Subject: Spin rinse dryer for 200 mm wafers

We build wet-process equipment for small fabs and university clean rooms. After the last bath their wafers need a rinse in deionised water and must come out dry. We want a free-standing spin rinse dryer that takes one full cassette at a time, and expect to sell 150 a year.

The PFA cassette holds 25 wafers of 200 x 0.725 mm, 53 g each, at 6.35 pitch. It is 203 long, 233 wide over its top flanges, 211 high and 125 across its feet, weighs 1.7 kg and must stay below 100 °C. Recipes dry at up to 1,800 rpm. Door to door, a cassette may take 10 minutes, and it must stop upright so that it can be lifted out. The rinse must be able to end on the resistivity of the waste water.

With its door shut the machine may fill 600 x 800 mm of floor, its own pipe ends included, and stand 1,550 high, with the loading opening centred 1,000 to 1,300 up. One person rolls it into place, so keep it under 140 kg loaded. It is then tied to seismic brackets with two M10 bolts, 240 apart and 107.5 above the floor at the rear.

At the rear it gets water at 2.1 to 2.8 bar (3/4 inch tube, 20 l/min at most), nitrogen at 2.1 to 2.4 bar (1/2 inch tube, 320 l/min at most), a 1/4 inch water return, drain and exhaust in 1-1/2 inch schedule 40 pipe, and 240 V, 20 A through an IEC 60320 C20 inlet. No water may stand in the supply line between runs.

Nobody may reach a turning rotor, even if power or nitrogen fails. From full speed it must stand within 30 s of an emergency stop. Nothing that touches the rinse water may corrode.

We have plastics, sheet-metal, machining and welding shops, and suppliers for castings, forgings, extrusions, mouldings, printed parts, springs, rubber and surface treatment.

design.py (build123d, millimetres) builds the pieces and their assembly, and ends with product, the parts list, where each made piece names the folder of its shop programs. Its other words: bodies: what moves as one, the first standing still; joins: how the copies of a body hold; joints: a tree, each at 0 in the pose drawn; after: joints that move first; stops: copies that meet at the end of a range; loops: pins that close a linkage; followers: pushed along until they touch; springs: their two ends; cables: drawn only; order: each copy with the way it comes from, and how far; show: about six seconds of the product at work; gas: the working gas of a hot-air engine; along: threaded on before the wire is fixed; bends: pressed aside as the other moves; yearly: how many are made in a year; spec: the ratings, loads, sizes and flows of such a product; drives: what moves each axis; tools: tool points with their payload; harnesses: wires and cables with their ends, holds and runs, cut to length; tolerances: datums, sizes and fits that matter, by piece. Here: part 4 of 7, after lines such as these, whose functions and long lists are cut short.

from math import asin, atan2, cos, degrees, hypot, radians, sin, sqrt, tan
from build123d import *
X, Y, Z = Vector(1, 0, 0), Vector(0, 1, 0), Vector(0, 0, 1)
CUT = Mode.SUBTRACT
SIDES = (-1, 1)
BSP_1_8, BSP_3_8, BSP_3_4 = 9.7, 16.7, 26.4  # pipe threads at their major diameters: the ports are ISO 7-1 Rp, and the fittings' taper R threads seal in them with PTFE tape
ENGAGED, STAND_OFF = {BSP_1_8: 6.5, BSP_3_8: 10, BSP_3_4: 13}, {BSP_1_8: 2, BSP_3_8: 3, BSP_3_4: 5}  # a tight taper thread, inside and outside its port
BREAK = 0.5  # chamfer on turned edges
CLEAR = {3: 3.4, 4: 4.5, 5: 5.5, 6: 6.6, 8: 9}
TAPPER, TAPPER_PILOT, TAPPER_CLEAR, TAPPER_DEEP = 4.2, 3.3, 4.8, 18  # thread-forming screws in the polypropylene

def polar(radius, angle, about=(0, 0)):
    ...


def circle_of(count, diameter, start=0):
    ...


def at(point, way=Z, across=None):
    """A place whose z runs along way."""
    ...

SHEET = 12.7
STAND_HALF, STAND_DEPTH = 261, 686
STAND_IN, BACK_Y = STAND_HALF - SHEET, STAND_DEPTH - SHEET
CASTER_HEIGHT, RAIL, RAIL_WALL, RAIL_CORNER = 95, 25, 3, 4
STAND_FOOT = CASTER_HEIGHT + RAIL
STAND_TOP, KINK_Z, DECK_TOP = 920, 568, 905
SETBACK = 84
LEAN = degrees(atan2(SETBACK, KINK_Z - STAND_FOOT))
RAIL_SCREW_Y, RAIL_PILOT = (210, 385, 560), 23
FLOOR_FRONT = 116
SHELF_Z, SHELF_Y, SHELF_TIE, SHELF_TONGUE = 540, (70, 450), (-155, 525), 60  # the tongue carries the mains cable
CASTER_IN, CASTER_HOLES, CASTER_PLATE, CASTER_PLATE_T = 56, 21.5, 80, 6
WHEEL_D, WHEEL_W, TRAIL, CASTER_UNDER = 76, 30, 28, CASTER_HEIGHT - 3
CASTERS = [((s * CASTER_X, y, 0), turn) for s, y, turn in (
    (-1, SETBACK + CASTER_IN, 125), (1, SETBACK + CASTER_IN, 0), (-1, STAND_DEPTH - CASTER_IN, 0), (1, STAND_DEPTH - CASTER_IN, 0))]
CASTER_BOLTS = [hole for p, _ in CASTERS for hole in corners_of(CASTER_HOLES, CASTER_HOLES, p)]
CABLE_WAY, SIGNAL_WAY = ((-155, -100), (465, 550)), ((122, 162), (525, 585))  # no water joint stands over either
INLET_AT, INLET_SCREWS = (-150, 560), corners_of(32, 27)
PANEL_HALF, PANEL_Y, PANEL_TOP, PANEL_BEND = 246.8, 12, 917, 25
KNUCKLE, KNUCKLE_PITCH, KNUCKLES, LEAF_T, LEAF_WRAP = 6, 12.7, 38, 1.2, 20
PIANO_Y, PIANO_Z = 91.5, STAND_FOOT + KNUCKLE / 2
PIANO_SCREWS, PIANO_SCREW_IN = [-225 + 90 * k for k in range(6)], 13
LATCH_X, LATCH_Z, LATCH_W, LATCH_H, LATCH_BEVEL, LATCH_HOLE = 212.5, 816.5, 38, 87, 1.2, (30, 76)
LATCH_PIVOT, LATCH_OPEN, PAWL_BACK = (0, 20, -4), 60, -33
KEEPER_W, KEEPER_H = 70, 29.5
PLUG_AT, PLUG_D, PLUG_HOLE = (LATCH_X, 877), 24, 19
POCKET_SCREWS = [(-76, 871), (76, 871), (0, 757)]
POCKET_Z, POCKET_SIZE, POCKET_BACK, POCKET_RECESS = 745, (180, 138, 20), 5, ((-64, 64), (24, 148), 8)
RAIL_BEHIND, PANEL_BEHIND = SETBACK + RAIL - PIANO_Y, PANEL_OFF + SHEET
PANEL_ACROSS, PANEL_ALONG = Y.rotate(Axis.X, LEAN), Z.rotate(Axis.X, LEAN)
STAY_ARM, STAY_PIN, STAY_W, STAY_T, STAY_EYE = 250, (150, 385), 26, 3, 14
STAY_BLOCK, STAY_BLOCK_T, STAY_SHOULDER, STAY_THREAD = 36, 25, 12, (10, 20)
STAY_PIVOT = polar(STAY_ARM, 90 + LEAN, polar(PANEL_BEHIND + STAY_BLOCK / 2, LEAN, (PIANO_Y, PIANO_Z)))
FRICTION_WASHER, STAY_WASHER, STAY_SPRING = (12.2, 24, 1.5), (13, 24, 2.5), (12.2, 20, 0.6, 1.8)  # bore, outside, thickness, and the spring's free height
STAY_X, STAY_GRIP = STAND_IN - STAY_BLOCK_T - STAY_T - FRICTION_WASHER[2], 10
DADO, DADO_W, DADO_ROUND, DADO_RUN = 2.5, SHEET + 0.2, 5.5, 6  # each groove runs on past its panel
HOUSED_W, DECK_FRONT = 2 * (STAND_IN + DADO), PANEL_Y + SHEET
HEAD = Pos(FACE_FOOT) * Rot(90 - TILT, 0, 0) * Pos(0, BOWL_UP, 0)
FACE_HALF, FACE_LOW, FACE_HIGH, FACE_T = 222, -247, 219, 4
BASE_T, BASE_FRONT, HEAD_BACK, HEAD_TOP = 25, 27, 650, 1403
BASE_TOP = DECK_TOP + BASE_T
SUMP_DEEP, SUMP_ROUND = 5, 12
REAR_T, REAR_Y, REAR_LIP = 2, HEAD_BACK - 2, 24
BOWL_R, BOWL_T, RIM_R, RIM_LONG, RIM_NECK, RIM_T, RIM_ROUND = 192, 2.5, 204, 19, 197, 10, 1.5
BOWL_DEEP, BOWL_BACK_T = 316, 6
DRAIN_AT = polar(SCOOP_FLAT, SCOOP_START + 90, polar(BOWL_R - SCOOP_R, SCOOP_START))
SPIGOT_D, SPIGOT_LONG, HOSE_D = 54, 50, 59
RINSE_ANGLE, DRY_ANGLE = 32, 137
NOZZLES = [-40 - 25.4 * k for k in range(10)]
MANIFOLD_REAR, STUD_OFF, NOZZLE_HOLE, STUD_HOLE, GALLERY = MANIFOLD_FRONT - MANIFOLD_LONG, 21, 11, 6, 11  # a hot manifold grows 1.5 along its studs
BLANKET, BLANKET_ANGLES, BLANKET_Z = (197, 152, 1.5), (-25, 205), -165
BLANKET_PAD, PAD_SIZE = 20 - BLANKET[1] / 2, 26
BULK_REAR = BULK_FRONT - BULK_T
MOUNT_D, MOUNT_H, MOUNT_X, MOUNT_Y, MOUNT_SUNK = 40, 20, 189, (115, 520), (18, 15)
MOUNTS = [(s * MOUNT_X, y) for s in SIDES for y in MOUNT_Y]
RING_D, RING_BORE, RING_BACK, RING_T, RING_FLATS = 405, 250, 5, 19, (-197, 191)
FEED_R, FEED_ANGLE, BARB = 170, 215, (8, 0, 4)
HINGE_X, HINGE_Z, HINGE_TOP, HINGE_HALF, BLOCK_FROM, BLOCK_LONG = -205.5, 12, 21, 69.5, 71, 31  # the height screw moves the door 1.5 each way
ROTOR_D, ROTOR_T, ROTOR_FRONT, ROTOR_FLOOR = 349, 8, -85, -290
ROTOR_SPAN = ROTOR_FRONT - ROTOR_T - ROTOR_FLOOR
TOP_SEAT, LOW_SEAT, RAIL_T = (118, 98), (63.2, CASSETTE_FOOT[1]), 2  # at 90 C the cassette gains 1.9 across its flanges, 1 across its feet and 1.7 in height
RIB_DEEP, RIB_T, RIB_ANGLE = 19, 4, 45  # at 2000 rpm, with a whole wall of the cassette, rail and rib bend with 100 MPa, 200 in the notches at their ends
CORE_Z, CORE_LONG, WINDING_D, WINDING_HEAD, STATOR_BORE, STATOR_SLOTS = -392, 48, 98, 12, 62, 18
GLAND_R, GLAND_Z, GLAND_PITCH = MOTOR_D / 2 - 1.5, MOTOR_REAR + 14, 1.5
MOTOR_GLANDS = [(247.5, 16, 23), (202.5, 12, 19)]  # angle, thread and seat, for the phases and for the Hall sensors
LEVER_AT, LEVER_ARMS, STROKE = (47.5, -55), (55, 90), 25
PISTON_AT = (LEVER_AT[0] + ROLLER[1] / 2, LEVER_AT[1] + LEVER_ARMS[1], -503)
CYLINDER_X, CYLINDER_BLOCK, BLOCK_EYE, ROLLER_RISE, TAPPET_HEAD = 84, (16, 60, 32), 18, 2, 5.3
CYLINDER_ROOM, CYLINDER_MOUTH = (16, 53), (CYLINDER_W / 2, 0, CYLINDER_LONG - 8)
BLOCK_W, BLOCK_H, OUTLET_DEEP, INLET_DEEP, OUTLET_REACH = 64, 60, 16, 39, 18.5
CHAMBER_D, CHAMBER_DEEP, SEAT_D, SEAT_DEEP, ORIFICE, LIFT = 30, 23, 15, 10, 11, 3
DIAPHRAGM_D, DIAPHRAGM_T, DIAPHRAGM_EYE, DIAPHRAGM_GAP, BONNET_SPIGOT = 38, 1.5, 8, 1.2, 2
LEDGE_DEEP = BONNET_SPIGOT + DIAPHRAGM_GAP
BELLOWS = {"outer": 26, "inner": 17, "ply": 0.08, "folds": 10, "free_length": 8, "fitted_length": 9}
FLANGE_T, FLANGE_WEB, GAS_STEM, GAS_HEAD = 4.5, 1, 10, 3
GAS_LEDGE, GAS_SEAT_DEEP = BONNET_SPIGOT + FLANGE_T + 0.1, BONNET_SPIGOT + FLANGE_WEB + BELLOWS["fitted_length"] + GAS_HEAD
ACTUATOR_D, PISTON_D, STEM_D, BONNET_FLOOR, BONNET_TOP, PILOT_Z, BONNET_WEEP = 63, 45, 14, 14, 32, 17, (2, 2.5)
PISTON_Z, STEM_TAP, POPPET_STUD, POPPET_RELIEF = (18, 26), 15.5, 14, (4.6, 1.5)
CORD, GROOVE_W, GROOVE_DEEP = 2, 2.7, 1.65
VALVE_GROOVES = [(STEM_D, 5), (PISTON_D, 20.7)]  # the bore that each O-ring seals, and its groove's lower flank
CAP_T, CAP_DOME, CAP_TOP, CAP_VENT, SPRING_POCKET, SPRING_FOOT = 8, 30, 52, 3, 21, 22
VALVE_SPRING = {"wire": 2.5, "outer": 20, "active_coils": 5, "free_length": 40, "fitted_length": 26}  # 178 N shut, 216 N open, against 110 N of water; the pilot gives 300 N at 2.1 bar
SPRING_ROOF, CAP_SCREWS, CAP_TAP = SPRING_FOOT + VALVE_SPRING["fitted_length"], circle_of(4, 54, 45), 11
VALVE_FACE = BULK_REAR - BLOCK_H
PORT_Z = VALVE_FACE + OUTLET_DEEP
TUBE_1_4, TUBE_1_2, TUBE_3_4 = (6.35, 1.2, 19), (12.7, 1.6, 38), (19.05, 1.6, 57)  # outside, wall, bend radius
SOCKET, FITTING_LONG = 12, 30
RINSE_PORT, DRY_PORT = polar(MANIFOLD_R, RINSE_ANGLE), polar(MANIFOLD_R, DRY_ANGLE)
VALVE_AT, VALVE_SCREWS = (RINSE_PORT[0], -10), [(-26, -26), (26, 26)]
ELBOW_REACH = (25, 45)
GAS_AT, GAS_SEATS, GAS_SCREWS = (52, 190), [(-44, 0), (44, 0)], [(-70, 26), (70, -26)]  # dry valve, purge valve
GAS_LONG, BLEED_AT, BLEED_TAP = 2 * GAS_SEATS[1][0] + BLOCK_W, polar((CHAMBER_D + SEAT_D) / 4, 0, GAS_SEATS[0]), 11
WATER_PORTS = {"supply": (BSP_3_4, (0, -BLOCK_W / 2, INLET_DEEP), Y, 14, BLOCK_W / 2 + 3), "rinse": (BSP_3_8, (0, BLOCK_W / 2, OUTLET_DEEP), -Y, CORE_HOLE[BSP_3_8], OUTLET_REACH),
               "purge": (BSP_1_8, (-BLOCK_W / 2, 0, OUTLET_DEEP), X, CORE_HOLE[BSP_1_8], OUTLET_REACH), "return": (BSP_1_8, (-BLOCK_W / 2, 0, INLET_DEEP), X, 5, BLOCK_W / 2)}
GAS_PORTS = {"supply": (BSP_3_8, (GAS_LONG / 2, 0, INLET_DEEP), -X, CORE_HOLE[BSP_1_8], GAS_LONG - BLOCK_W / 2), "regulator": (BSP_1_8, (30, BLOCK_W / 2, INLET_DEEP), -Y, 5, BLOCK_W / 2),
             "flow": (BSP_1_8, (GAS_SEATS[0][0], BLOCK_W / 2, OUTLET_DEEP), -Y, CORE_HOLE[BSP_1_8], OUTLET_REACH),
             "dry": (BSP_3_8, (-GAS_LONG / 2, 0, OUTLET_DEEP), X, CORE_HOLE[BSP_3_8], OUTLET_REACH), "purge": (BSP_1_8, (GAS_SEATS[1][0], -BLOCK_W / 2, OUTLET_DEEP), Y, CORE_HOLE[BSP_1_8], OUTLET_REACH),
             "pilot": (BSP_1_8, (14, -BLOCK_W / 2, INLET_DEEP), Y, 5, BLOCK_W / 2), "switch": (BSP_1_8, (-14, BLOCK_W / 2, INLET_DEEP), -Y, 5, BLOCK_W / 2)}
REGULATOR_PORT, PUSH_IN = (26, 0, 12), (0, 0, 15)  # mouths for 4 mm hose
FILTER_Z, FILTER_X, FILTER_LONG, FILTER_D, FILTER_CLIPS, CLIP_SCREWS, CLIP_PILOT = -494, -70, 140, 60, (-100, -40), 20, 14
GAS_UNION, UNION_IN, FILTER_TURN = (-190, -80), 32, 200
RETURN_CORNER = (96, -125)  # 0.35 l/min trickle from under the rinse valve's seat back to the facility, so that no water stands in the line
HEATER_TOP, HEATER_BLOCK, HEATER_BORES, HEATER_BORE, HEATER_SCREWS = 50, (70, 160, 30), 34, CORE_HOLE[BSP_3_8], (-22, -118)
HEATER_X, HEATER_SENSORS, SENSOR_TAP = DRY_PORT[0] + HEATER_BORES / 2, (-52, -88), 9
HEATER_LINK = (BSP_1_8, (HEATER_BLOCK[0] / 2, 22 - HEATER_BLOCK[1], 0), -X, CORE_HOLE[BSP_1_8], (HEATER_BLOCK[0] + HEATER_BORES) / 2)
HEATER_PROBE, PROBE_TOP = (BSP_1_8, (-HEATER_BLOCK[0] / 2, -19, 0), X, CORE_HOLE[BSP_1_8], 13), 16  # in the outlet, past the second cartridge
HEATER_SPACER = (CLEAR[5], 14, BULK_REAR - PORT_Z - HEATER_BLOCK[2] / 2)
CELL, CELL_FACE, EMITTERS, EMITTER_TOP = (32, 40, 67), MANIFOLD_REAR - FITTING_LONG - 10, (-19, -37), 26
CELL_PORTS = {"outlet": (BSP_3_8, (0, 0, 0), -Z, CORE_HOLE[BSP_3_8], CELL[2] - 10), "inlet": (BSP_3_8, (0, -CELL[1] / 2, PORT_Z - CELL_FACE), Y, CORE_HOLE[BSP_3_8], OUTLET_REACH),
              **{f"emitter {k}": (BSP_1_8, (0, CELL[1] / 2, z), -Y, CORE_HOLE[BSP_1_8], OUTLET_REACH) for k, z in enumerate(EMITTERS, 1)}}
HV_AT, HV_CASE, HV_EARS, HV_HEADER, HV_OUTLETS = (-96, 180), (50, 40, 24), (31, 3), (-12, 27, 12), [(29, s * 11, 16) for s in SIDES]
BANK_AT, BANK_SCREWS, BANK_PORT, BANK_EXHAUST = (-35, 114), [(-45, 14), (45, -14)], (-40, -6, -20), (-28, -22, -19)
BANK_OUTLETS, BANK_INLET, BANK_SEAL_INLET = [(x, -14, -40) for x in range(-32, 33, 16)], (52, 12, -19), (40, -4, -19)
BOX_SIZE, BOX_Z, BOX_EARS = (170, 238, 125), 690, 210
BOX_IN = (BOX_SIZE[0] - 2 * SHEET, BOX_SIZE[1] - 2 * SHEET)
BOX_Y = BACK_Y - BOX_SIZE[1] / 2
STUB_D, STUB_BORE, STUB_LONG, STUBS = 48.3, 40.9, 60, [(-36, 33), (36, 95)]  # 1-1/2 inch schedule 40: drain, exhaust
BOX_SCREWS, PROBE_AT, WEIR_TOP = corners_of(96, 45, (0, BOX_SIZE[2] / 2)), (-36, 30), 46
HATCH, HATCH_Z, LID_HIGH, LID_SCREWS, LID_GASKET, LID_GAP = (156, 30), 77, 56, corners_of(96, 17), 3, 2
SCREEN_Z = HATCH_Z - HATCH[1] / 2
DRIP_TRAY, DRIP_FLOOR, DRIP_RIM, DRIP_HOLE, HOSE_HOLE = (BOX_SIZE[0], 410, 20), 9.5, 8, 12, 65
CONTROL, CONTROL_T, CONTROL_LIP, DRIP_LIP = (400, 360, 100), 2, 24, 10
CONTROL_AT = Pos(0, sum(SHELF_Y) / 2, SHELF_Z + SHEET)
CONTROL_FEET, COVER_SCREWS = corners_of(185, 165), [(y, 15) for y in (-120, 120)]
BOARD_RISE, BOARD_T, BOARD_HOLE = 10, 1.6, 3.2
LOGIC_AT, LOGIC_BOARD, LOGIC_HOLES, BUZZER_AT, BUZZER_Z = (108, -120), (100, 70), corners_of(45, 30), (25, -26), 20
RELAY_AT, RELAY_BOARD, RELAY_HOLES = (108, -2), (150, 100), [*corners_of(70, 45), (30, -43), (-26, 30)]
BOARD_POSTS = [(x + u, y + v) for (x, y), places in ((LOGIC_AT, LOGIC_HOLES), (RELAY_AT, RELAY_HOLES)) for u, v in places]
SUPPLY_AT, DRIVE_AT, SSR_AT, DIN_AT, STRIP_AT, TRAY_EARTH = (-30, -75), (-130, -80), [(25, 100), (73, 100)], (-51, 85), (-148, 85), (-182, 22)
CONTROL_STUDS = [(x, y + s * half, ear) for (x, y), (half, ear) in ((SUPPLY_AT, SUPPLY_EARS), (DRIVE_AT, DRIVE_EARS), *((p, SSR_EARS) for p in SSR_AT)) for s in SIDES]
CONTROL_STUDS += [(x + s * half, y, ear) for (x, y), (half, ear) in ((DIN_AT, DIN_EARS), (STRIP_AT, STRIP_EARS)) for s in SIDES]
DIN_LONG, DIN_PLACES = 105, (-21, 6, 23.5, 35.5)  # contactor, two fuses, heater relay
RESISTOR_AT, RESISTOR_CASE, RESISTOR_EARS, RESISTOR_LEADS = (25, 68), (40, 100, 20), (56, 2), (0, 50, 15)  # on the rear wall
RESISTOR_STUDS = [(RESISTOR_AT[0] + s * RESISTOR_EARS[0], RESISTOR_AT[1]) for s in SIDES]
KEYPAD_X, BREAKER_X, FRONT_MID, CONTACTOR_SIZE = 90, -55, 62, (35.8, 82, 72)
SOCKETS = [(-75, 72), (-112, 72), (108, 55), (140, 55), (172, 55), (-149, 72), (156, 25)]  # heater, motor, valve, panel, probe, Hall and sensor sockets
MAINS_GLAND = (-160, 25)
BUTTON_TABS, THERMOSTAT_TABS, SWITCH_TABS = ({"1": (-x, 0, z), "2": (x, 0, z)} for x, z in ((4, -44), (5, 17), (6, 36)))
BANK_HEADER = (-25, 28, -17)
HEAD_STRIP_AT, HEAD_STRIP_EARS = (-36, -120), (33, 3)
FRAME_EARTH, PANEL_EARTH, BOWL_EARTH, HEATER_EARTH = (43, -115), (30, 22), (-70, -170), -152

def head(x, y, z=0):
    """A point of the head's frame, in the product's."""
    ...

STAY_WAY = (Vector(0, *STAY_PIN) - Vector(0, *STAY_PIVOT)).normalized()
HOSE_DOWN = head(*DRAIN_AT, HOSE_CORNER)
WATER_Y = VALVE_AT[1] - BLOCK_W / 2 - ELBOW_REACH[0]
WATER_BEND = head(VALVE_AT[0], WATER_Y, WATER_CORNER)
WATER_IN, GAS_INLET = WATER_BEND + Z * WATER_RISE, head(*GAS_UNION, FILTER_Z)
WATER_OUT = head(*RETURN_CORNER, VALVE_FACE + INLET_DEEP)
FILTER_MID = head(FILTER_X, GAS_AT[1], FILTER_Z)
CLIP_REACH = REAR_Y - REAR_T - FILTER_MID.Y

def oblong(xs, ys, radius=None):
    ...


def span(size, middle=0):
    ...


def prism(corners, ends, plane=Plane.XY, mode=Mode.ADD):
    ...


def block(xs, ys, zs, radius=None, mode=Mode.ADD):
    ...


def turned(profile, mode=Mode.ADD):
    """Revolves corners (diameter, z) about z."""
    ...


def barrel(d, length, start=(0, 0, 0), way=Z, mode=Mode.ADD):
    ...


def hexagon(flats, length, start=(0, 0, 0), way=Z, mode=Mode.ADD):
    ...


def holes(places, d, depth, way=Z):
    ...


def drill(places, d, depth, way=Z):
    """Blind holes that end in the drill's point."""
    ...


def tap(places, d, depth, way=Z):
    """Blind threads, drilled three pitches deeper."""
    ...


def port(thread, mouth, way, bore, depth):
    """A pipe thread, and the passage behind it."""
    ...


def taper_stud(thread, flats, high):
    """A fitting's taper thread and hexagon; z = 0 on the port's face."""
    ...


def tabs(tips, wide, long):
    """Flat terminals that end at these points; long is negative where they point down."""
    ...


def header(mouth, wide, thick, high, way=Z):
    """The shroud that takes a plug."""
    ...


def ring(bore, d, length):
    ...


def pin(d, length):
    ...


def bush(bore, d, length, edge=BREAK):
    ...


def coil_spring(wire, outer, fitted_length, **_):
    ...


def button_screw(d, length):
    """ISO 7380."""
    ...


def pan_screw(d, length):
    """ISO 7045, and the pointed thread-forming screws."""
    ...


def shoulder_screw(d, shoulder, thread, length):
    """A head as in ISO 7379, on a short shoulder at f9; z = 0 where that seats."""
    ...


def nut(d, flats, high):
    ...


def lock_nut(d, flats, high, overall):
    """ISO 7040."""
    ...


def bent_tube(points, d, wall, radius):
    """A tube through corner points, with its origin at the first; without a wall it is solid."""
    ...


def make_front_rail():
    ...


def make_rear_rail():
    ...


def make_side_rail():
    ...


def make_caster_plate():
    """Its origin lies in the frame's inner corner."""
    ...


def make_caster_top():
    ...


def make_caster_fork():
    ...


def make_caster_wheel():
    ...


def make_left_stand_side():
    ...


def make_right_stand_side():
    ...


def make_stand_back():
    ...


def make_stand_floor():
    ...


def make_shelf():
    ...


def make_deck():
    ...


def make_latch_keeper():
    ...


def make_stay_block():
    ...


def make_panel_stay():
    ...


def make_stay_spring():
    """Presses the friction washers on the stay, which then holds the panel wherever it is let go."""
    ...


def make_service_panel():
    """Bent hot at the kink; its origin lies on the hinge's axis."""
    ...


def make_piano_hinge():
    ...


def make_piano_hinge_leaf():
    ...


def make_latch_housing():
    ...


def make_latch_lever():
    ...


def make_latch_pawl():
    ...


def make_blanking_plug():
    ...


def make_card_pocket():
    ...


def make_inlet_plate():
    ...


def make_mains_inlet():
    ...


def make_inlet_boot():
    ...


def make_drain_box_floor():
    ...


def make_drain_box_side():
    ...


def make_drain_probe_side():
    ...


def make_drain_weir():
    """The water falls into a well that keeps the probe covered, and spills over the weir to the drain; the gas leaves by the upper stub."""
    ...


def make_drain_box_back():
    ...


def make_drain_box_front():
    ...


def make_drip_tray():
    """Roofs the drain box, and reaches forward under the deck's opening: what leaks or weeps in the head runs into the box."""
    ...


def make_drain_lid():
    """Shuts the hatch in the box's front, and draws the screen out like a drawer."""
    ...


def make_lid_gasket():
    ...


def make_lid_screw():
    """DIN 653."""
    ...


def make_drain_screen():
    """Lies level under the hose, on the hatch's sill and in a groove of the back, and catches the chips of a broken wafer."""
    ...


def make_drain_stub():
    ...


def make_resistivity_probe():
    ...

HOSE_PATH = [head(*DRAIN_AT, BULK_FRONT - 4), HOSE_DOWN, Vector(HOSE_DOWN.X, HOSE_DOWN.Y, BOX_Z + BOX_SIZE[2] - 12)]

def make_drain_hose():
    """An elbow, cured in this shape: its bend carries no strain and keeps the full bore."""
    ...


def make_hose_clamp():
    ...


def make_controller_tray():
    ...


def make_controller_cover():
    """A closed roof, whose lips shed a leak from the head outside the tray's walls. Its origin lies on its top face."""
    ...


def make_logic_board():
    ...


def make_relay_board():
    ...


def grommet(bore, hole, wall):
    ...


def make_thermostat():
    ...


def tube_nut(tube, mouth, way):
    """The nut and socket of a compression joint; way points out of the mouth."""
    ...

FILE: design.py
def make_bleed_orifice():
    """Lets 3 l/min past the shut dry valve, which keeps the idle bowl purged."""
    with BuildPart() as part:
        barrel(5, 10, way=-Z)
        hexagon(2.5, 2, way=-Z, mode=CUT)
        holes([(0, 0)], 0.35, 10, -Z)
    return part.part


def make_valve_diaphragm():
    return ring(DIAPHRAGM_EYE + 0.2, DIAPHRAGM_D - 1, DIAPHRAGM_T)

def poppet(head):
    """z = 0 on the face that seals. head: its corners up to the shoulder, on which stands the stud for the piston."""
    shoulder, (neck, relief) = head[-1][1], POPPET_RELIEF
    with BuildPart() as part:
        turned([(0, 0), (SEAT_D, 0), *head, (neck, shoulder), (neck, shoulder + relief), (6, shoulder + relief), (6, shoulder + POPPET_STUD, -0.7), (0, shoulder + POPPET_STUD)])
    return part.part


def make_valve_poppet():
    """Its shoulder sets the squeeze of the diaphragm."""
    back = SEAT_DEEP - LEDGE_DEEP
    return poppet([(SEAT_D, back, 1), (DIAPHRAGM_EYE, back), (DIAPHRAGM_EYE, SEAT_DEEP - BONNET_SPIGOT)])


def make_gas_poppet():
    """The bellows is welded to its rim."""
    return poppet([(BELLOWS["outer"], GAS_HEAD - 1), (BELLOWS["outer"], GAS_HEAD), (GAS_STEM, GAS_HEAD, 1), (GAS_STEM, GAS_SEAT_DEEP - BONNET_SPIGOT)])


def make_valve_bellows():
    return ring(BELLOWS["inner"], BELLOWS["outer"], BELLOWS["fitted_length"])


def make_bellows_flange():
    """Closes the chamber under the bonnet; the bellows hangs from its web."""
    rim, recess, eye, web = DIAPHRAGM_D - 0.15, BELLOWS["outer"] + 2, STEM_D + 2, FLANGE_T - FLANGE_WEB
    with BuildPart() as part:
        turned([(recess, 0), (rim, 0, -0.3), (rim, FLANGE_T), (eye, FLANGE_T), (eye, web), (recess, web)])
        turned(oblong((DIAPHRAGM_D - 2 * GROOVE_DEEP, DIAPHRAGM_D), span(GROOVE_W, FLANGE_T / 2)), CUT)
    return part.part


def make_valve_piston():
    stem, rim = STEM_D - 0.1, PISTON_D - 0.2
    with BuildPart() as part:
        turned([(0, -BONNET_SPIGOT), (stem, -BONNET_SPIGOT, 1), (stem, PISTON_Z[0]), (rim, PISTON_Z[0], -BREAK), (rim, PISTON_Z[1], -BREAK), (SPRING_POCKET, PISTON_Z[1]),
                (SPRING_POCKET, SPRING_FOOT), (0, SPRING_FOOT)])
        for bore, z in VALVE_GROOVES:
            turned(oblong((bore - 2 * GROOVE_DEEP, bore), (z, z + GROOVE_W)), CUT)
        tap([(0, 0, -BONNET_SPIGOT)], 6, STEM_TAP)
    return part.part


def make_valve_bonnet():
    """Clamps the diaphragm's rim, guides the stem, and is the pilot's cylinder."""
    spigot = DIAPHRAGM_D - 0.1
    with BuildPart() as part:
        turned([(STEM_D, 4), (STEM_D + 4, 4), (STEM_D + 4, LIFT - BONNET_SPIGOT), (CHAMBER_D, -BONNET_SPIGOT), (spigot, -BONNET_SPIGOT, -0.3), (spigot, 0), (ACTUATOR_D, 0, -BREAK),
                (ACTUATOR_D, BONNET_TOP, -BREAK), (PISTON_D + 1.2, BONNET_TOP), (PISTON_D, BONNET_TOP - 2), (PISTON_D, BONNET_FLOOR), (STEM_D + 1.2, BONNET_FLOOR), (STEM_D, BONNET_FLOOR - 2)])
        holes(CAP_SCREWS, CLEAR[4], BONNET_TOP)
        holes([(0, 0, PILOT_Z)], 5, ACTUATOR_D, X)
        holes([(ACTUATOR_D / 2 - BREAK, 0, PILOT_Z)], 10, 1, X)
        holes([(0, 0, BONNET_WEEP[1])], BONNET_WEEP[0], ACTUATOR_D, -X)  # vents the diaphragm's back, and shows a leak
    return part.part


def make_valve_cap():
    """Holds the spring; its spigot stops the piston."""
    spigot, stop, top = PISTON_D - 0.1, PISTON_Z[1] + LIFT, BONNET_TOP + CAP_T
    with BuildPart() as part:
        turned([(CAP_VENT, SPRING_ROOF), (SPRING_POCKET, SPRING_ROOF), (SPRING_POCKET, stop), (spigot, stop, -BREAK), (spigot, BONNET_TOP), (ACTUATOR_D, BONNET_TOP, -BREAK), (ACTUATOR_D, top),
                (CAP_DOME, top, 2), (CAP_DOME, CAP_TOP, -1), (CAP_VENT, CAP_TOP)])
        holes(CAP_SCREWS, CLEAR[4], top)
    return part.part


def make_valve_spring():
    return coil_spring(**VALVE_SPRING)


def make_pressure_switch():
    with BuildPart() as part:
        taper_stud(BSP_1_8, 14, 5)
        turned([(0, 7), (26, 7), (26, 28, 3), (0, 28)])
        tabs(SWITCH_TABS, 6.3, 8)
    return part.part


def make_seal_regulator():
    with BuildPart() as part:
        taper_stud(BSP_1_8, 14, 4)
        turned([(0, 6), (26, 6), (26, 28), (16, 34), (16, 38), (22, 38), (22, 52, 2), (0, 52)])
        barrel(10, REGULATOR_PORT[0], REGULATOR_PORT, -X)
    return part.part


def push_in(thread, stem, flats, off=0):
    with BuildPart() as part:
        turned([(0, -stem), (thread, -stem), (thread, off + 5), (9.5, off + 5), (9.5, PUSH_IN[2] - 2), (7, PUSH_IN[2] - 2), (9.5, PUSH_IN[2]), (0, PUSH_IN[2])])
        hexagon(flats, 5, (0, 0, off))
        holes([(0, 0, -stem)], 2.5, stem + PUSH_IN[2])
    return part.part


def make_pilot_fitting():
    return push_in(BSP_1_8, ENGAGED[BSP_1_8], 12, STAND_OFF[BSP_1_8])


def make_bonnet_fitting():
    return push_in(5, 7, 8.5)


def make_solenoid_bank():
    """Five pilots (seal, dry, positioner, rinse, purge) on one base. The seal's is detented: it stays as it was last switched. z = 0 on the bulkhead."""
    with BuildPart() as part:
        block(span(100), span(44), (-6, 0), 3)
        block(span(80), span(44), (-28, -6))
        for mouth in BANK_OUTLETS:
            block(span(15, mouth[0]), (-6, 22), (-70, -28), 2)
            barrel(10, 12, mouth)
        barrel(10, 12, BANK_INLET, -X)
        block(span(15, BANK_OUTLETS[0][0]), (-6, 22), (-95, -70), 2)  # the seal pilot's second coil
        holes([BANK_SEAL_INLET], 5, 8, -X)
        header(BANK_HEADER, 12.9, 6.9, 7, Y)
        holes([BANK_PORT], BSP_1_8, 8, X)
        holes([BANK_EXHAUST], BSP_1_8, 7, Y)
        holes(BANK_SCREWS, CLEAR[5], 6, -Z)
    return part.part


def make_silencer():
    with BuildPart() as part:
        turned([(5, -6), (BSP_1_8, -6), (BSP_1_8, 0), (12.5, 0), (12.5, 16, 3), (0, 16), (0, 13), (5, 13)])
    return part.part


def make_heater_block():
    """The gas runs down round one cartridge and up round the other. Its origin lies in the middle of its top."""
    wide, long, thick = HEATER_BLOCK
    with BuildPart() as part:
        block(span(wide), (-long, 0), span(thick))
        for x in span(HEATER_BORES):
            port(BSP_3_8, (x, 0, 0), -Y, HEATER_BORE, long / 2)
            port(BSP_3_8, (x, -long, 0), Y, HEATER_BORE, long / 2)
        port(*HEATER_LINK)
        port(*HEATER_PROBE)
        holes([(0, y, -thick / 2) for y in HEATER_SCREWS], CLEAR[5], thick)
        tap([(0, y, -thick / 2) for y in (*HEATER_SENSORS, HEATER_EARTH)], 4, SENSOR_TAP)
    return part.part


def make_heater_spacer():
    return ring(*HEATER_SPACER)


def make_cartridge_heater():
    with BuildPart() as part:
        turned([(0, -138), (9.5, -138), (9.5, 0), (12, 0), (12, 14), (0, 14)])
        taper_stud(BSP_3_8, 19, 7)
    return part.part


def make_gas_thermistor():
    with BuildPart() as part:
        turned([(0, -20), (2, -20, 0.8), (2, 0), (7, 0), (7, PROBE_TOP, 1), (0, PROBE_TOP)])
        taper_stud(BSP_1_8, 14, 5)
    return part.part


def make_stud_thermostat():
    with BuildPart() as part:
        add(make_thermostat())
        barrel(4, 6, way=-Z)
    return part.part


def make_ionizer_cell():
    """The hot nitrogen passes a positive and a negative corona, and its ions drain the spinning cassette's charge. Its origin lies in the outlet's mouth."""
    with BuildPart() as part:
        block(span(CELL[0]), span(CELL[1]), (-CELL[2], 0))
        for sizes in CELL_PORTS.values():
            port(*sizes)
    return part.part


def make_ion_emitter():
    """A tungsten needle in a ribbed insulator; its point stands on the passage's axis."""
    point = -CELL[1] / 2
    with BuildPart() as part:
        turned([(0, point), (1.6, point + 5), (1.6, -11), (6, -11), (6, 5), (12, 5), (12, EMITTER_TOP, 1), (4, EMITTER_TOP), (4, EMITTER_TOP - 9), (0, EMITTER_TOP - 9)])
        taper_stud(BSP_1_8, 14, 5)
        for z in range(8, EMITTER_TOP - 4, 4):
            turned(oblong((9, 12), (z, z + 2)), CUT)
    return part.part


def make_stub_adapter():
    end = MANIFOLD_REAR - SEATED - CELL_FACE
    d, wall, _ = TUBE_1_2
    with BuildPart() as part:
        barrel(d, end)
        taper_stud(BSP_3_8, 19, 6)
        holes([(0, 0, end)], d - 2 * wall, end + ENGAGED[BSP_3_8], -Z)
    return part.part


def make_ionizer_supply():
    long, wide, high = HV_CASE
    with BuildPart() as part:
        block(span(2 * HV_EARS[0] + 12), span(14), (0, HV_EARS[1]), 5)
        block(span(long), span(wide), (0, high), 3)
        for mouth in HV_OUTLETS:
            barrel(8, 5, mouth, -X)
        header(HV_HEADER, 7.4, 5.8, 7, Y)
        holes([(s * HV_EARS[0], 0) for s in SIDES], CLEAR[4], HV_EARS[1])
    return part.part


def screw_plug(d, length):
    with BuildPart() as part:
        barrel(d, length, way=-Z)
        hexagon(5, 4, way=-Z, mode=CUT)
    return part.part


def make_filter_clip():
    """Its origin lies on the filter's axis; x points to the rear panel."""
    half = FILTER_D / 2 + 4
    with BuildPart() as part:
        prism(oblong((-9, CLIP_REACH), (-half, half)), span(SHEET))
        holes([(0, 0, -SHEET / 2)], FILTER_D, SHEET)
        prism([(-9, 3 - half), (-5, 5 - half), (-5, half - 5), (-9, half - 3)], span(SHEET), mode=CUT)  # lead-in
        drill([(CLIP_REACH, s * CLIP_SCREWS, 0) for s in SIDES], TAPPER_PILOT, CLIP_PILOT, -X)
    return part.part


def to_union(corner):
    return Vector(corner.X, REAR_Y - REAR_T - UNION_IN + SOCKET, corner.Z)


SEATED = FITTING_LONG - SOCKET
HEATER_IN, PURGE_X = DRY_PORT[0] + HEATER_BORES, GAS_AT[0] + GAS_SEATS[1][0]
RINSE_PATH = [(RINSE_PORT[0], VALVE_AT[1] + BLOCK_W / 2 + SEATED, PORT_Z), (*RINSE_PORT, PORT_Z), (*RINSE_PORT, MANIFOLD_REAR - SEATED)]
HOT_LONG = round(DRY_PORT[1] - CELL[1] / 2 - HEATER_TOP - 2 * SEATED, 1)
DRY_PATH = [(GAS_AT[0] - GAS_LONG / 2 - SEATED, GAS_AT[1], PORT_Z), (HEATER_IN, GAS_AT[1], PORT_Z), (HEATER_IN, HEATER_TOP + SEATED, PORT_Z)]
PURGE_PATH = [(PURGE_X, GAS_AT[1] - BLOCK_W / 2 - SEATED, PORT_Z), (PURGE_X, VALVE_AT[1], PORT_Z), (VALVE_AT[0] - BLOCK_W / 2 - SEATED, VALVE_AT[1], PORT_Z)]
FILTER_PATH = [(x, GAS_AT[1], z) for x, z in ((FILTER_X + FILTER_LONG / 2 - SOCKET, FILTER_Z), (FILTER_TURN, FILTER_Z), (FILTER_TURN, VALVE_FACE + INLET_DEEP),
                                              (GAS_AT[0] + GAS_LONG / 2 + SEATED, VALVE_FACE + INLET_DEEP))]
NITROGEN_PATH = [FILTER_MID - X * (FILTER_LONG / 2 - SOCKET), head(GAS_UNION[0], GAS_AT[1], FILTER_Z), GAS_INLET, to_union(GAS_INLET)]
RETURN_PATH = [*(head(x, VALVE_AT[1], VALVE_FACE + INLET_DEEP) for x in (VALVE_AT[0] - BLOCK_W / 2 - SEATED, RETURN_CORNER[0])), WATER_OUT, to_union(WATER_OUT)]
WATER_PATH = [head(VALVE_AT[0], WATER_Y, VALVE_FACE + INLET_DEEP - ELBOW_REACH[1] + SOCKET), WATER_BEND, WATER_IN, to_union(WATER_IN)]


def make_nitrogen_filter():
    half = FILTER_LONG / 2
    with BuildPart() as part:
        turned([(0, 15 - half), (18, 15 - half), (18, 22 - half), (FILTER_D, 22 - half, 8), (FILTER_D, half - 22, 8), (18, half - 22), (18, half - 15), (0, half - 15)])
        for s in SIDES:
            tube_nut(TUBE_1_2, (0, 0, s * half), Z * s)
        holes([(0, 0, -half)], 9.5, FILTER_LONG)
    return part.part


def make_rinse_tube():
    return bent_tube(RINSE_PATH, *TUBE_1_2)


def make_hot_gas_tube():
    return ring(TUBE_1_2[0] - 2 * TUBE_1_2[1], TUBE_1_2[0], HOT_LONG)


def make_dry_gas_tube():
    return bent_tube(DRY_PATH, *TUBE_1_2)


def make_purge_tube():
    return bent_tube(PURGE_PATH, *TUBE_1_4)


def make_filter_tube():
    return bent_tube(FILTER_PATH, *TUBE_1_2)


def make_nitrogen_tube():
    return bent_tube(NITROGEN_PATH, *TUBE_1_2)


def make_return_tube():
    return bent_tube(RETURN_PATH, *TUBE_1_4)


def make_water_tube():
    return bent_tube(WATER_PATH, *TUBE_3_4)


# ---- Standard parts

def make_long_tapping_screw():
    return pan_screw(TAPPER, 45)


def make_tapping_screw():
    return pan_screw(TAPPER, 25)


def make_short_tapping_screw():
    return pan_screw(TAPPER, 13)


def set_screw(d, length):
    """ISO 4026."""
    with BuildPart() as part:
        turned([(0, -length), (0.7 * d, -length), (d, 0.15 * d - length), (d, 0), (0, 0)])
        hexagon(d / 2, d / 2, way=-Z, mode=CUT)
    return part.part


def grooved_pin(d, length):
    """ISO 8741: three ridges on half its length bite into the hole."""
    with BuildPart() as part:
        add(pin(d, length))
        for ridge in circle_of(3, d - 1.4, 60):
            barrel(1.6, length / 2 - 1, (*ridge, 1))
    return part.part


def stud(d, length):
    with BuildPart() as part:
        barrel(d, length)
    return part.part


def make_drawbolt():
    with BuildPart() as part:
        barrel(8, 230, way=-Z)
    return part.part


def make_manifold_nut():
    with BuildPart() as part:
        add(lock_nut(4, 7, 3.8, 5.6))
        turned([(4, 0), (10, 0), (10, 0.8), (7, 1.4), (4, 1.4)])
    return part.part


def make_clinch_nut():
    with BuildPart() as part:
        turned([(4, -0.9), (5.4, -0.9), (5.4, 0), (7.9, 0), (7.9, 2), (4, 2)])
    return part.part


def inner_ring(bore, d, width, land):
    return bush(bore, land, width, 0.3)


def outer_ring(bore, d, width, land):
    return bush(land + 0.6, d, width, 0.3)


# ---- Places

def facing(x, y, z):
    """For a plate that stands upright and looks to the front."""
    return at((x, y, z), -Y, X)


def sideways(x, y, z, along=Y):
    return at((x, y, z), X, along)


def on_axis(z):
    return HEAD * Pos(0, 0, z)


def from_rear(place, z):
    return HEAD * at((*place, z), -Z, X)


def round_bowl(angle):
    return HEAD * Rot(0, 0, angle)


def placed(piece, places):
    return [place * piece for place in places]


FORKS = [Pos(p) * Rot(0, 0, turn) for p, turn in CASTERS]
AXLES = [fork * at((0, -TRAIL, WHEEL_D / 2), X) for fork in FORKS]
PIANO = Pos(0, PIANO_Y, PIANO_Z)
STAY_SLIDE = at((STAND_IN - STAY_BLOCK_T, *STAY_PIN), -X)
LATCHES = [facing(s * LATCH_X, PANEL_Y, LATCH_Z) for s in SIDES]
INLET = at((INLET_AT[0], STAND_DEPTH, INLET_AT[1]), Y, -X)
BOX = Pos(DRAIN_AT[0], BOX_Y, BOX_Z)
LID = BOX * at((0, -BOX_SIZE[1] / 2 - LID_GAP - SHEET, HATCH_Z), Y, -X)
TRAY = CONTROL_AT * Pos(0, 0, CONTROL_T)
DIN, SUPPLY, DRIVE, STRIP, *SSRS = (TRAY * Pos(p) for p in (DIN_AT, SUPPLY_AT, DRIVE_AT, STRIP_AT, *SSR_AT))
CONTACTOR, *FUSES, HEATER_RELAY = (DIN * Pos(x, 0) for x in DIN_PLACES)
RESISTOR = CONTROL_AT * at((RESISTOR_AT[0], CONTROL[1] / 2 - CONTROL_T, RESISTOR_AT[1]), -Y, Z)
RESISTOR_SEATS = [CONTROL_AT * facing(x, CONTROL[1] / 2, z) for x, z in RESISTOR_STUDS]
KEYPAD, BREAKER = (CONTROL_AT * facing(x, -CONTROL[1] / 2, FRONT_MID) for x in (KEYPAD_X, BREAKER_X))
PROBE = BOX * at((-BOX_SIZE[0] / 2, *PROBE_AT), -X)
MOUNT_SEATS = [at((*p, DECK_TOP + MOUNT_SUNK[1]), -Z) for p in MOUNTS]
HEAD_STRIP = from_rear(HEAD_STRIP_AT, BULK_REAR)
ROWS = [round_bowl(a) for a in (RINSE_ANGLE, DRY_ANGLE)]
SPRAYS = [row * at((BOWL_R - 0.15, 0, z), -X) for row in ROWS for z in NOZZLES]
BLANKETS = [round_bowl(a) * Pos(BOWL_R + BOWL_T, 0, BLANKET_Z) for a in BLANKET_ANGLES]
THERMOSTATS = [p * at((3, 0, BLANKET_PAD), X, Y) for p in BLANKETS]
DOOR = on_axis(RING_BACK)
BLOCKS = [HEAD * at((HINGE_X, s * BLOCK_FROM, HINGE_Z), Y * s, X * -s) for s in SIDES]
RAILS = [on_axis(ROTOR_FLOOR + ROTOR_SPAN / 2) * Rot(0, a, 0) * Pos(p) * Rot(b, 0, 0) for p, b in ((TOP_SEAT, 0), (LOW_SEAT, 180)) for a in (0, 180)]
RIBS = [p * Pos(*polar(2 * RAIL_T + RIB_DEEP / 2, RIB_ANGLE, (-RAIL_T, -RAIL_T)), -ROTOR_SPAN / 2) * Rot(0, 0, RIB_ANGLE) * Rot(90, 0, 0) for p in RAILS]
ROLLERS = [(LEVER_AT[0], LEVER_AT[1] + arm) for arm in LEVER_ARMS]
CYLINDER = HEAD * at((CYLINDER_X, *PISTON_AT[1:]), X, Y + Z)
CYLINDER_PORT = CYLINDER * at(CYLINDER_MOUTH, X)
VALVE, GAS, HEATER = HEAD * Pos(*VALVE_AT, VALVE_FACE), HEAD * Pos(*GAS_AT, VALVE_FACE), HEAD * Pos(HEATER_X, HEATER_TOP, PORT_Z)
EARTHS = [TRAY * Pos(TRAY_EARTH), facing(PANEL_EARTH[0], REAR_Y - REAR_T, BASE_TOP + PANEL_EARTH[1]), from_rear(BOWL_EARTH, -BOWL_DEEP - BOWL_BACK_T),
          from_rear(FRAME_EARTH, BULK_REAR), HEATER * at((0, HEATER_EARTH, -HEATER_BLOCK[2] / 2), -Z, X)]  # three studs, two screws
WATER_MOUTH = {name: VALVE * at(mouth, -way, -Z) for name, (_, mouth, way, *_) in WATER_PORTS.items()}
GAS_MOUTH = {name: GAS * at(mouth, -way, -Y if way.X else Z if way.Y else X) for name, (_, mouth, way, *_) in GAS_PORTS.items()}
VALVES = {"rinse valve": VALVE * at((0, 0), -Z, Y), "dry valve": GAS * at(GAS_SEATS[0], -Z, -X), "purge valve": GAS * at(GAS_SEATS[1], -Z, -Y)}
ACTUATORS = list(VALVES.values())
BELLOWS_FEET = {name: VALVES[name] * Pos(0, 0, GAS_HEAD - GAS_SEAT_DEEP) for name in ("dry valve", "purge valve")}
BONNET_PORTS = [p * at((ACTUATOR_D / 2 - BREAK, 0, PILOT_Z), X) for p in ACTUATORS]
BLOCK_BOLTS = [place * at(p, -Z) for place, screws in ((VALVE, VALVE_SCREWS), (GAS, GAS_SCREWS)) for p in screws]
BANK = HEAD * Pos(*BANK_AT, BULK_REAR)
CORE = on_axis(CORE_Z - CORE_LONG)
HEATER_STUDS = [HEATER * at((0, y, -HEATER_BLOCK[2] / 2), -Z, Y) for y in HEATER_SENSORS]
THERMISTOR = HEATER * at(HEATER_PROBE[1], -X)
IONIZER, HIGH_VOLTAGE = HEAD * Pos(*DRY_PORT, CELL_FACE), HEAD * at((*HV_AT, BULK_REAR), -Z, Y)
CELL_MOUTH = {name: IONIZER * at(mouth, -way, X) for name, (_, mouth, way, *_) in CELL_PORTS.items()}
CONNECTORS = [from_rear(RINSE_PORT, MANIFOLD_REAR), from_rear(DRY_PORT, MANIFOLD_REAR), WATER_MOUTH["rinse"], *(HEATER * at((x, 0, 0), Y) for x in span(HEATER_BORES)),
              GAS_MOUTH["supply"], GAS_MOUTH["dry"], CELL_MOUTH["inlet"]]
CARTRIDGES = [HEATER * at((x, -HEATER_BLOCK[1], 0), -Y) for x in span(HEATER_BORES)]
SEAL_SWITCH, SEAL_CHECK = BANK * at(BANK_PORT, -X, Z), BANK * at(BANK_SEAL_INLET, X)
REGULATOR = GAS_MOUTH["regulator"] * Rot(0, 0, 135)
GLAND, HALL_GLAND = (round_bowl(angle) * at((GLAND_R, 0, GLAND_Z), X) for angle, *_ in MOTOR_GLANDS)
OUTLETS = [CONTROL_AT * at((x, CONTROL[1] / 2, z), Y) for x, z in (*SOCKETS, MAINS_GLAND)]
FEED = DOOR * Rot(0, 0, FEED_ANGLE)
# tie mounts: x runs along the bundle
TRAY_TIES = {"front lane": TRAY * Pos(-105, 20), "rear lane": TRAY * Pos(-105, 152), "relay lane": TRAY * Pos(5, 152), "to coil": TRAY * Pos(-5, 32),
             "to logic": TRAY * at((30, -68), Z, Y)}
SUPPLY_TIES = {"to breaker": SUPPLY * at((-25, 15, 38), Z, Y), "to drive": SUPPLY * at((30, 15, 38), Z, (2, -1, 0))}
FLANK_TIES = {name: CONTACTOR * at((-CONTACTOR_SIZE[0] / 2, 0, z), -X, Y) for name, z in (("phase lane", 39), ("hall lane", 61))}
FACE_TIES = {name: HEAD * at((*p, -FACE_T), -Z, way) for name, p, way in (
    ("over stop", (168, -150), (1, 1, 0)), ("right face", (210, -62), Y), ("over start", (-168, -150), (-1, 1, 0)), ("left face", (-210, -62), Y), ("under lamps", (-210, 85), Y))}
BULK_TIES = {name: HEAD * at((*p, BULK_REAR), -Z, way) for name, p, way in (
    ("foot", (115, -100), Y), ("waist", (115, 45), Y), ("over bank", (32, 147), X), ("crown", (-50, 195), Y), ("right sill", (80, -140), X), ("left sill", (-105, -140), X),
    ("beside bank", (62, 108), X), ("under cell", (-116, 124), (1, 1, 0)), ("over heater", (-175, 55), (1, 1, 0)))}
BASE_TIES = {name: at(Vector(p) + Z * BASE_TOP, Z, way) for name, p, way in (
    ("rear", (140, 350, -SUMP_DEEP), Y), ("front", (140, 210, -SUMP_DEEP), Y), ("right", (110, 88), X), ("middle", (0, 88), X), ("left", (-110, 88), X), ("earth", (-20, 555), Y),
    ("valve dip", (126, 466, -SUMP_DEEP), Y), ("panel dip", (156, 458, -SUMP_DEEP), Y))}  # water that runs along a harness drips off at its dip, ahead of the kerb
WAY_TIES = {name: at((*p, BASE_TOP - BASE_T / 2), way, Z) for name, p, way in (
    ("motor way", (CABLE_WAY[0][1], 522), -X), ("heater way", (CABLE_WAY[0][1], 495), -X), ("valve way", (SIGNAL_WAY[0][0], 560), X), ("panel way", (SIGNAL_WAY[0][1], 560), -X),
    ("hall way", (CABLE_WAY[0][0], 522), X))}
SHELF_TIES = {"tongue": at((*SHELF_TIE, SHELF_Z + SHEET), Z, Y)}
TIES = {"Tie mount": {**TRAY_TIES, **SUPPLY_TIES, **FLANK_TIES, **FACE_TIES, **BULK_TIES}, "Tie saddle": {**BASE_TIES, **WAY_TIES, **SHELF_TIES}}

if __name__ == "__main__":
    assembly = Compound(children=[
        Pos(0, SETBACK, CASTER_HEIGHT) * make_front_rail(),  # Front rail-1
        Pos(0, STAND_DEPTH, CASTER_HEIGHT) * Rot(0, 0, 180) * make_rear_rail(),  # Rear rail-1
        *placed(make_side_rail(), [Pos(s * STAND_HALF, RAIL_SCREW_Y[1], CASTER_HEIGHT) * Rot(0, 0, 90 * s) for s in SIDES]),  # Side rail

        *placed(make_caster_plate(), [Pos(p) * Rot(0, 0, a) * Pos(RAIL - CASTER_IN, RAIL - CASTER_IN, CASTER_HEIGHT) for (p, _), a in zip(CASTERS, (0, 90, 270, 180))]),  # Caster plate
        *placed(make_caster_top(), [Pos(p) for p, _ in CASTERS]),  # Caster top
        *placed(make_caster_fork(), FORKS),  # Caster fork
        *placed(make_caster_wheel(), AXLES),  # Caster wheel
        *placed(button_screw(6, 16), [Pos(*p, CASTER_HEIGHT + CASTER_PLATE_T) for p in CASTER_BOLTS]),  # Caster screw
        *placed(lock_nut(6, 10, 5.2, 7), [at((*p, CASTER_UNDER), -Z) for p in CASTER_BOLTS]),  # Caster nut
        sideways(-STAND_HALF, 0, STAND_FOOT) * make_left_stand_side(),  # Left stand side-1
        sideways(STAND_IN, 0, STAND_FOOT) * make_right_stand_side(),  # Right stand side-1
        facing(0, STAND_DEPTH, STAND_FOOT) * make_stand_back(),  # Stand back-1
        Pos(0, FLOOR_FRONT, STAND_FOOT) * make_stand_floor(),  # Stand floor-1
        CONTROL_AT * Pos(0, 0, -SHEET) * make_shelf(),  # Shelf-1
        Pos(0, 0, DECK_TOP - SHEET) * make_deck(),  # Deck-1
        *placed(make_latch_keeper(), [facing(s * LATCH_X, DECK_FRONT + SHEET, DECK_TOP - SHEET + DADO - KEEPER_H) for s in SIDES]),  # Latch keeper
        *placed(make_stay_block(), [sideways(STAND_IN - STAY_BLOCK_T, *STAY_PIN), sideways(STAY_X - 0.5 - STAY_BLOCK_T, *STAY_PIVOT, PANEL_ACROSS)]),  # Stay block
        *placed(make_long_tapping_screw(), [at((s * (STAND_HALF - SHEET / 2), y, CASTER_HEIGHT), -Z) for s in SIDES for y in RAIL_SCREW_Y]),  # Rail screw
        PIANO * make_service_panel(),  # Service panel-1
        PIANO * make_piano_hinge(),  # Piano hinge-1
        PIANO * Rot(LEAN, 0, 0) * make_piano_hinge_leaf(),  # Piano hinge leaf-1
        *placed(pan_screw(3, 6), [PIANO * at((x, RAIL_BEHIND + LEAF_T, -PIANO_SCREW_IN), Y) for x in PIANO_SCREWS]),  # Piano screw
        *placed(pan_screw(2.9, 9.5), [PIANO * Rot(LEAN, 0, 0) * at((x, PANEL_BEHIND + LEAF_T, PIANO_SCREW_IN), Y) for x in PIANO_SCREWS]),  # Panel screw
        *placed(make_latch_housing(), LATCHES),  # Latch housing
        *placed(make_latch_lever(), LATCHES),  # Latch lever
        *placed(make_latch_pawl(), [p * Pos(0, LATCH_PIVOT[1] + 2, PAWL_BACK) for p in LATCHES]),  # Latch pawl
        *placed(button_screw(4, 10), [p * at((0, LATCH_PIVOT[1] + 2, PAWL_BACK - 3), -Z) for p in LATCHES]),  # Pawl screw
        facing(PLUG_AT[0], PANEL_Y, PLUG_AT[1]) * make_blanking_plug(),  # Blanking plug-1
        facing(0, PANEL_Y + SHEET + POCKET_SIZE[2], POCKET_Z) * make_card_pocket(),  # Card pocket-1
        *placed(pan_screw(4, 25), [facing(x, PANEL_Y, z) for x, z in POCKET_SCREWS]),  # Pocket screw
        sideways(STAY_X, *STAY_PIVOT, STAY_WAY) * make_panel_stay(),  # Panel stay-1
        sideways(STAY_X, *STAY_PIVOT) * ring(STAY_SHOULDER + 0.1, STAY_EYE + 0.1, STAY_T),  # Stay bush-1
        at((STAY_X - 0.5, *STAY_PIVOT), X) * shoulder_screw(STAY_SHOULDER, STAY_T + 1, *STAY_THREAD),  # Stay screw-1
        STAY_SLIDE * shoulder_screw(STAY_SHOULDER, STAY_GRIP, *STAY_THREAD),  # Slide screw-1
        *placed(ring(*FRICTION_WASHER), [STAY_SLIDE, STAY_SLIDE * Pos(0, 0, FRICTION_WASHER[2] + STAY_T)]),  # Friction washer
        STAY_SLIDE * Pos(0, 0, 2 * FRICTION_WASHER[2] + STAY_T) * ring(*STAY_WASHER),  # Stay washer-1
        STAY_SLIDE * Pos(0, 0, 2 * FRICTION_WASHER[2] + STAY_T + STAY_WASHER[2]) * make_stay_spring(),  # Stay spring-1
        INLET * make_inlet_plate(),  # Inlet plate-1
        INLET * Pos(0, 0, REAR_T) * make_mains_inlet(),  # Mains inlet-1
        INLET * Pos(0, 0, REAR_T) * make_inlet_boot(),  # Inlet boot-1
        *placed(make_short_tapping_screw(), [INLET * Pos(*p, REAR_T) for p in INLET_SCREWS]),  # Inlet screw
        BOX * Pos(0, -BOX_IN[1] / 2) * make_drain_box_floor(),  # Drain box floor-1
        BOX * sideways(BOX_IN[0] / 2, 0, 0) * make_drain_box_side(),  # Drain box side-1
        BOX * sideways(-BOX_SIZE[0] / 2, 0, 0) * make_drain_probe_side(),  # Drain probe side-1
        BOX * facing(0, SHEET / 2, SHEET) * make_drain_weir(),  # Drain weir-1
        BOX * facing(0, BOX_SIZE[1] / 2, 0) * make_drain_box_back(),  # Drain box back-1
        BOX * facing(0, -BOX_IN[1] / 2, 0) * make_drain_box_front(),  # Drain box front-1
        BOX * Pos(0, 0, BOX_SIZE[2]) * make_drip_tray(),  # Drip tray-1
        LID * Pos(0, 0, SHEET + (LID_GAP - LID_GASKET) / 2) * make_lid_gasket(),  # Lid gasket-1
        LID * make_drain_lid(),  # Drain lid-1
        BOX * Pos(0, HOSE_DOWN.Y - BOX_Y, BOX_SIZE[2] + DRIP_FLOOR) * grommet(HOSE_D - 0.6, HOSE_HOLE, DRIP_FLOOR),  # Hose grommet-1
        BOX * Pos(0, -BOX_SIZE[1] / 2 - LID_GAP - DADO, SCREEN_Z) * make_drain_screen(),  # Drain screen-1
        *placed(make_drain_stub(), [BOX * at((x, BOX_IN[1] / 2, z), Y) for x, z in STUBS]),  # Drain stub
        PROBE * make_resistivity_probe(),  # Resistivity probe-1
        *placed(make_tapping_screw(), [BOX * at((x, BOX_SIZE[1] / 2 + SHEET, z), Y) for x, z in BOX_SCREWS]),  # Box screw
        *placed(make_lid_screw(), [LID * at(p, -Z) for p in LID_SCREWS]),  # Lid screw
        Pos(HOSE_PATH[0]) * make_drain_hose(),  # Drain hose-1
        from_rear(DRAIN_AT, BULK_REAR - 4) * make_hose_clamp(),  # Hose clamp-1
        CONTROL_AT * make_controller_tray(),  # Controller tray-1
        CONTROL_AT * Pos(0, 0, CONTROL[2] + CONTROL_T) * make_controller_cover(),  # Controller cover-1
        *placed(make_clinch_nut(), [CONTROL_AT * at((s * (CONTROL[0] / 2 - CONTROL_T), *p), X * -s) for s in SIDES for p in COVER_SCREWS]),  # Tray clinch nut
        *placed(button_screw(4, 10), [CONTROL_AT * at((s * (CONTROL[0] / 2 + CONTROL_T), *p), X * s) for s in SIDES for p in COVER_SCREWS]),  # Cover screw
        *placed(make_short_tapping_screw(), [CONTROL_AT * Pos(*p, CONTROL_T) for p in CONTROL_FEET]),  # Tray screw
        *placed(ring(3, 4.2, BOARD_RISE), [CONTROL_AT * Pos(p) for p in BOARD_POSTS]),  # Board standoff
        CONTROL_AT * Pos(*LOGIC_AT, BOARD_RISE) * make_logic_board(),  # Logic board-1
        CONTROL_AT * Pos(*RELAY_AT, BOARD_RISE) * make_relay_board(),  # Relay board-1
        *placed(pan_screw(3, 6), [CONTROL_AT * Pos(*p, BOARD_RISE + BOARD_T) for p in BOARD_POSTS]),  # Board screw
        *placed(stud(4, 12), [CONTROL_AT * Pos(x, y) for x, y, _ in CONTROL_STUDS]),  # Tray stud
        *placed(nut(4, 7, 3.2), [TRAY * Pos(p) for p in CONTROL_STUDS]),  # Tray nut
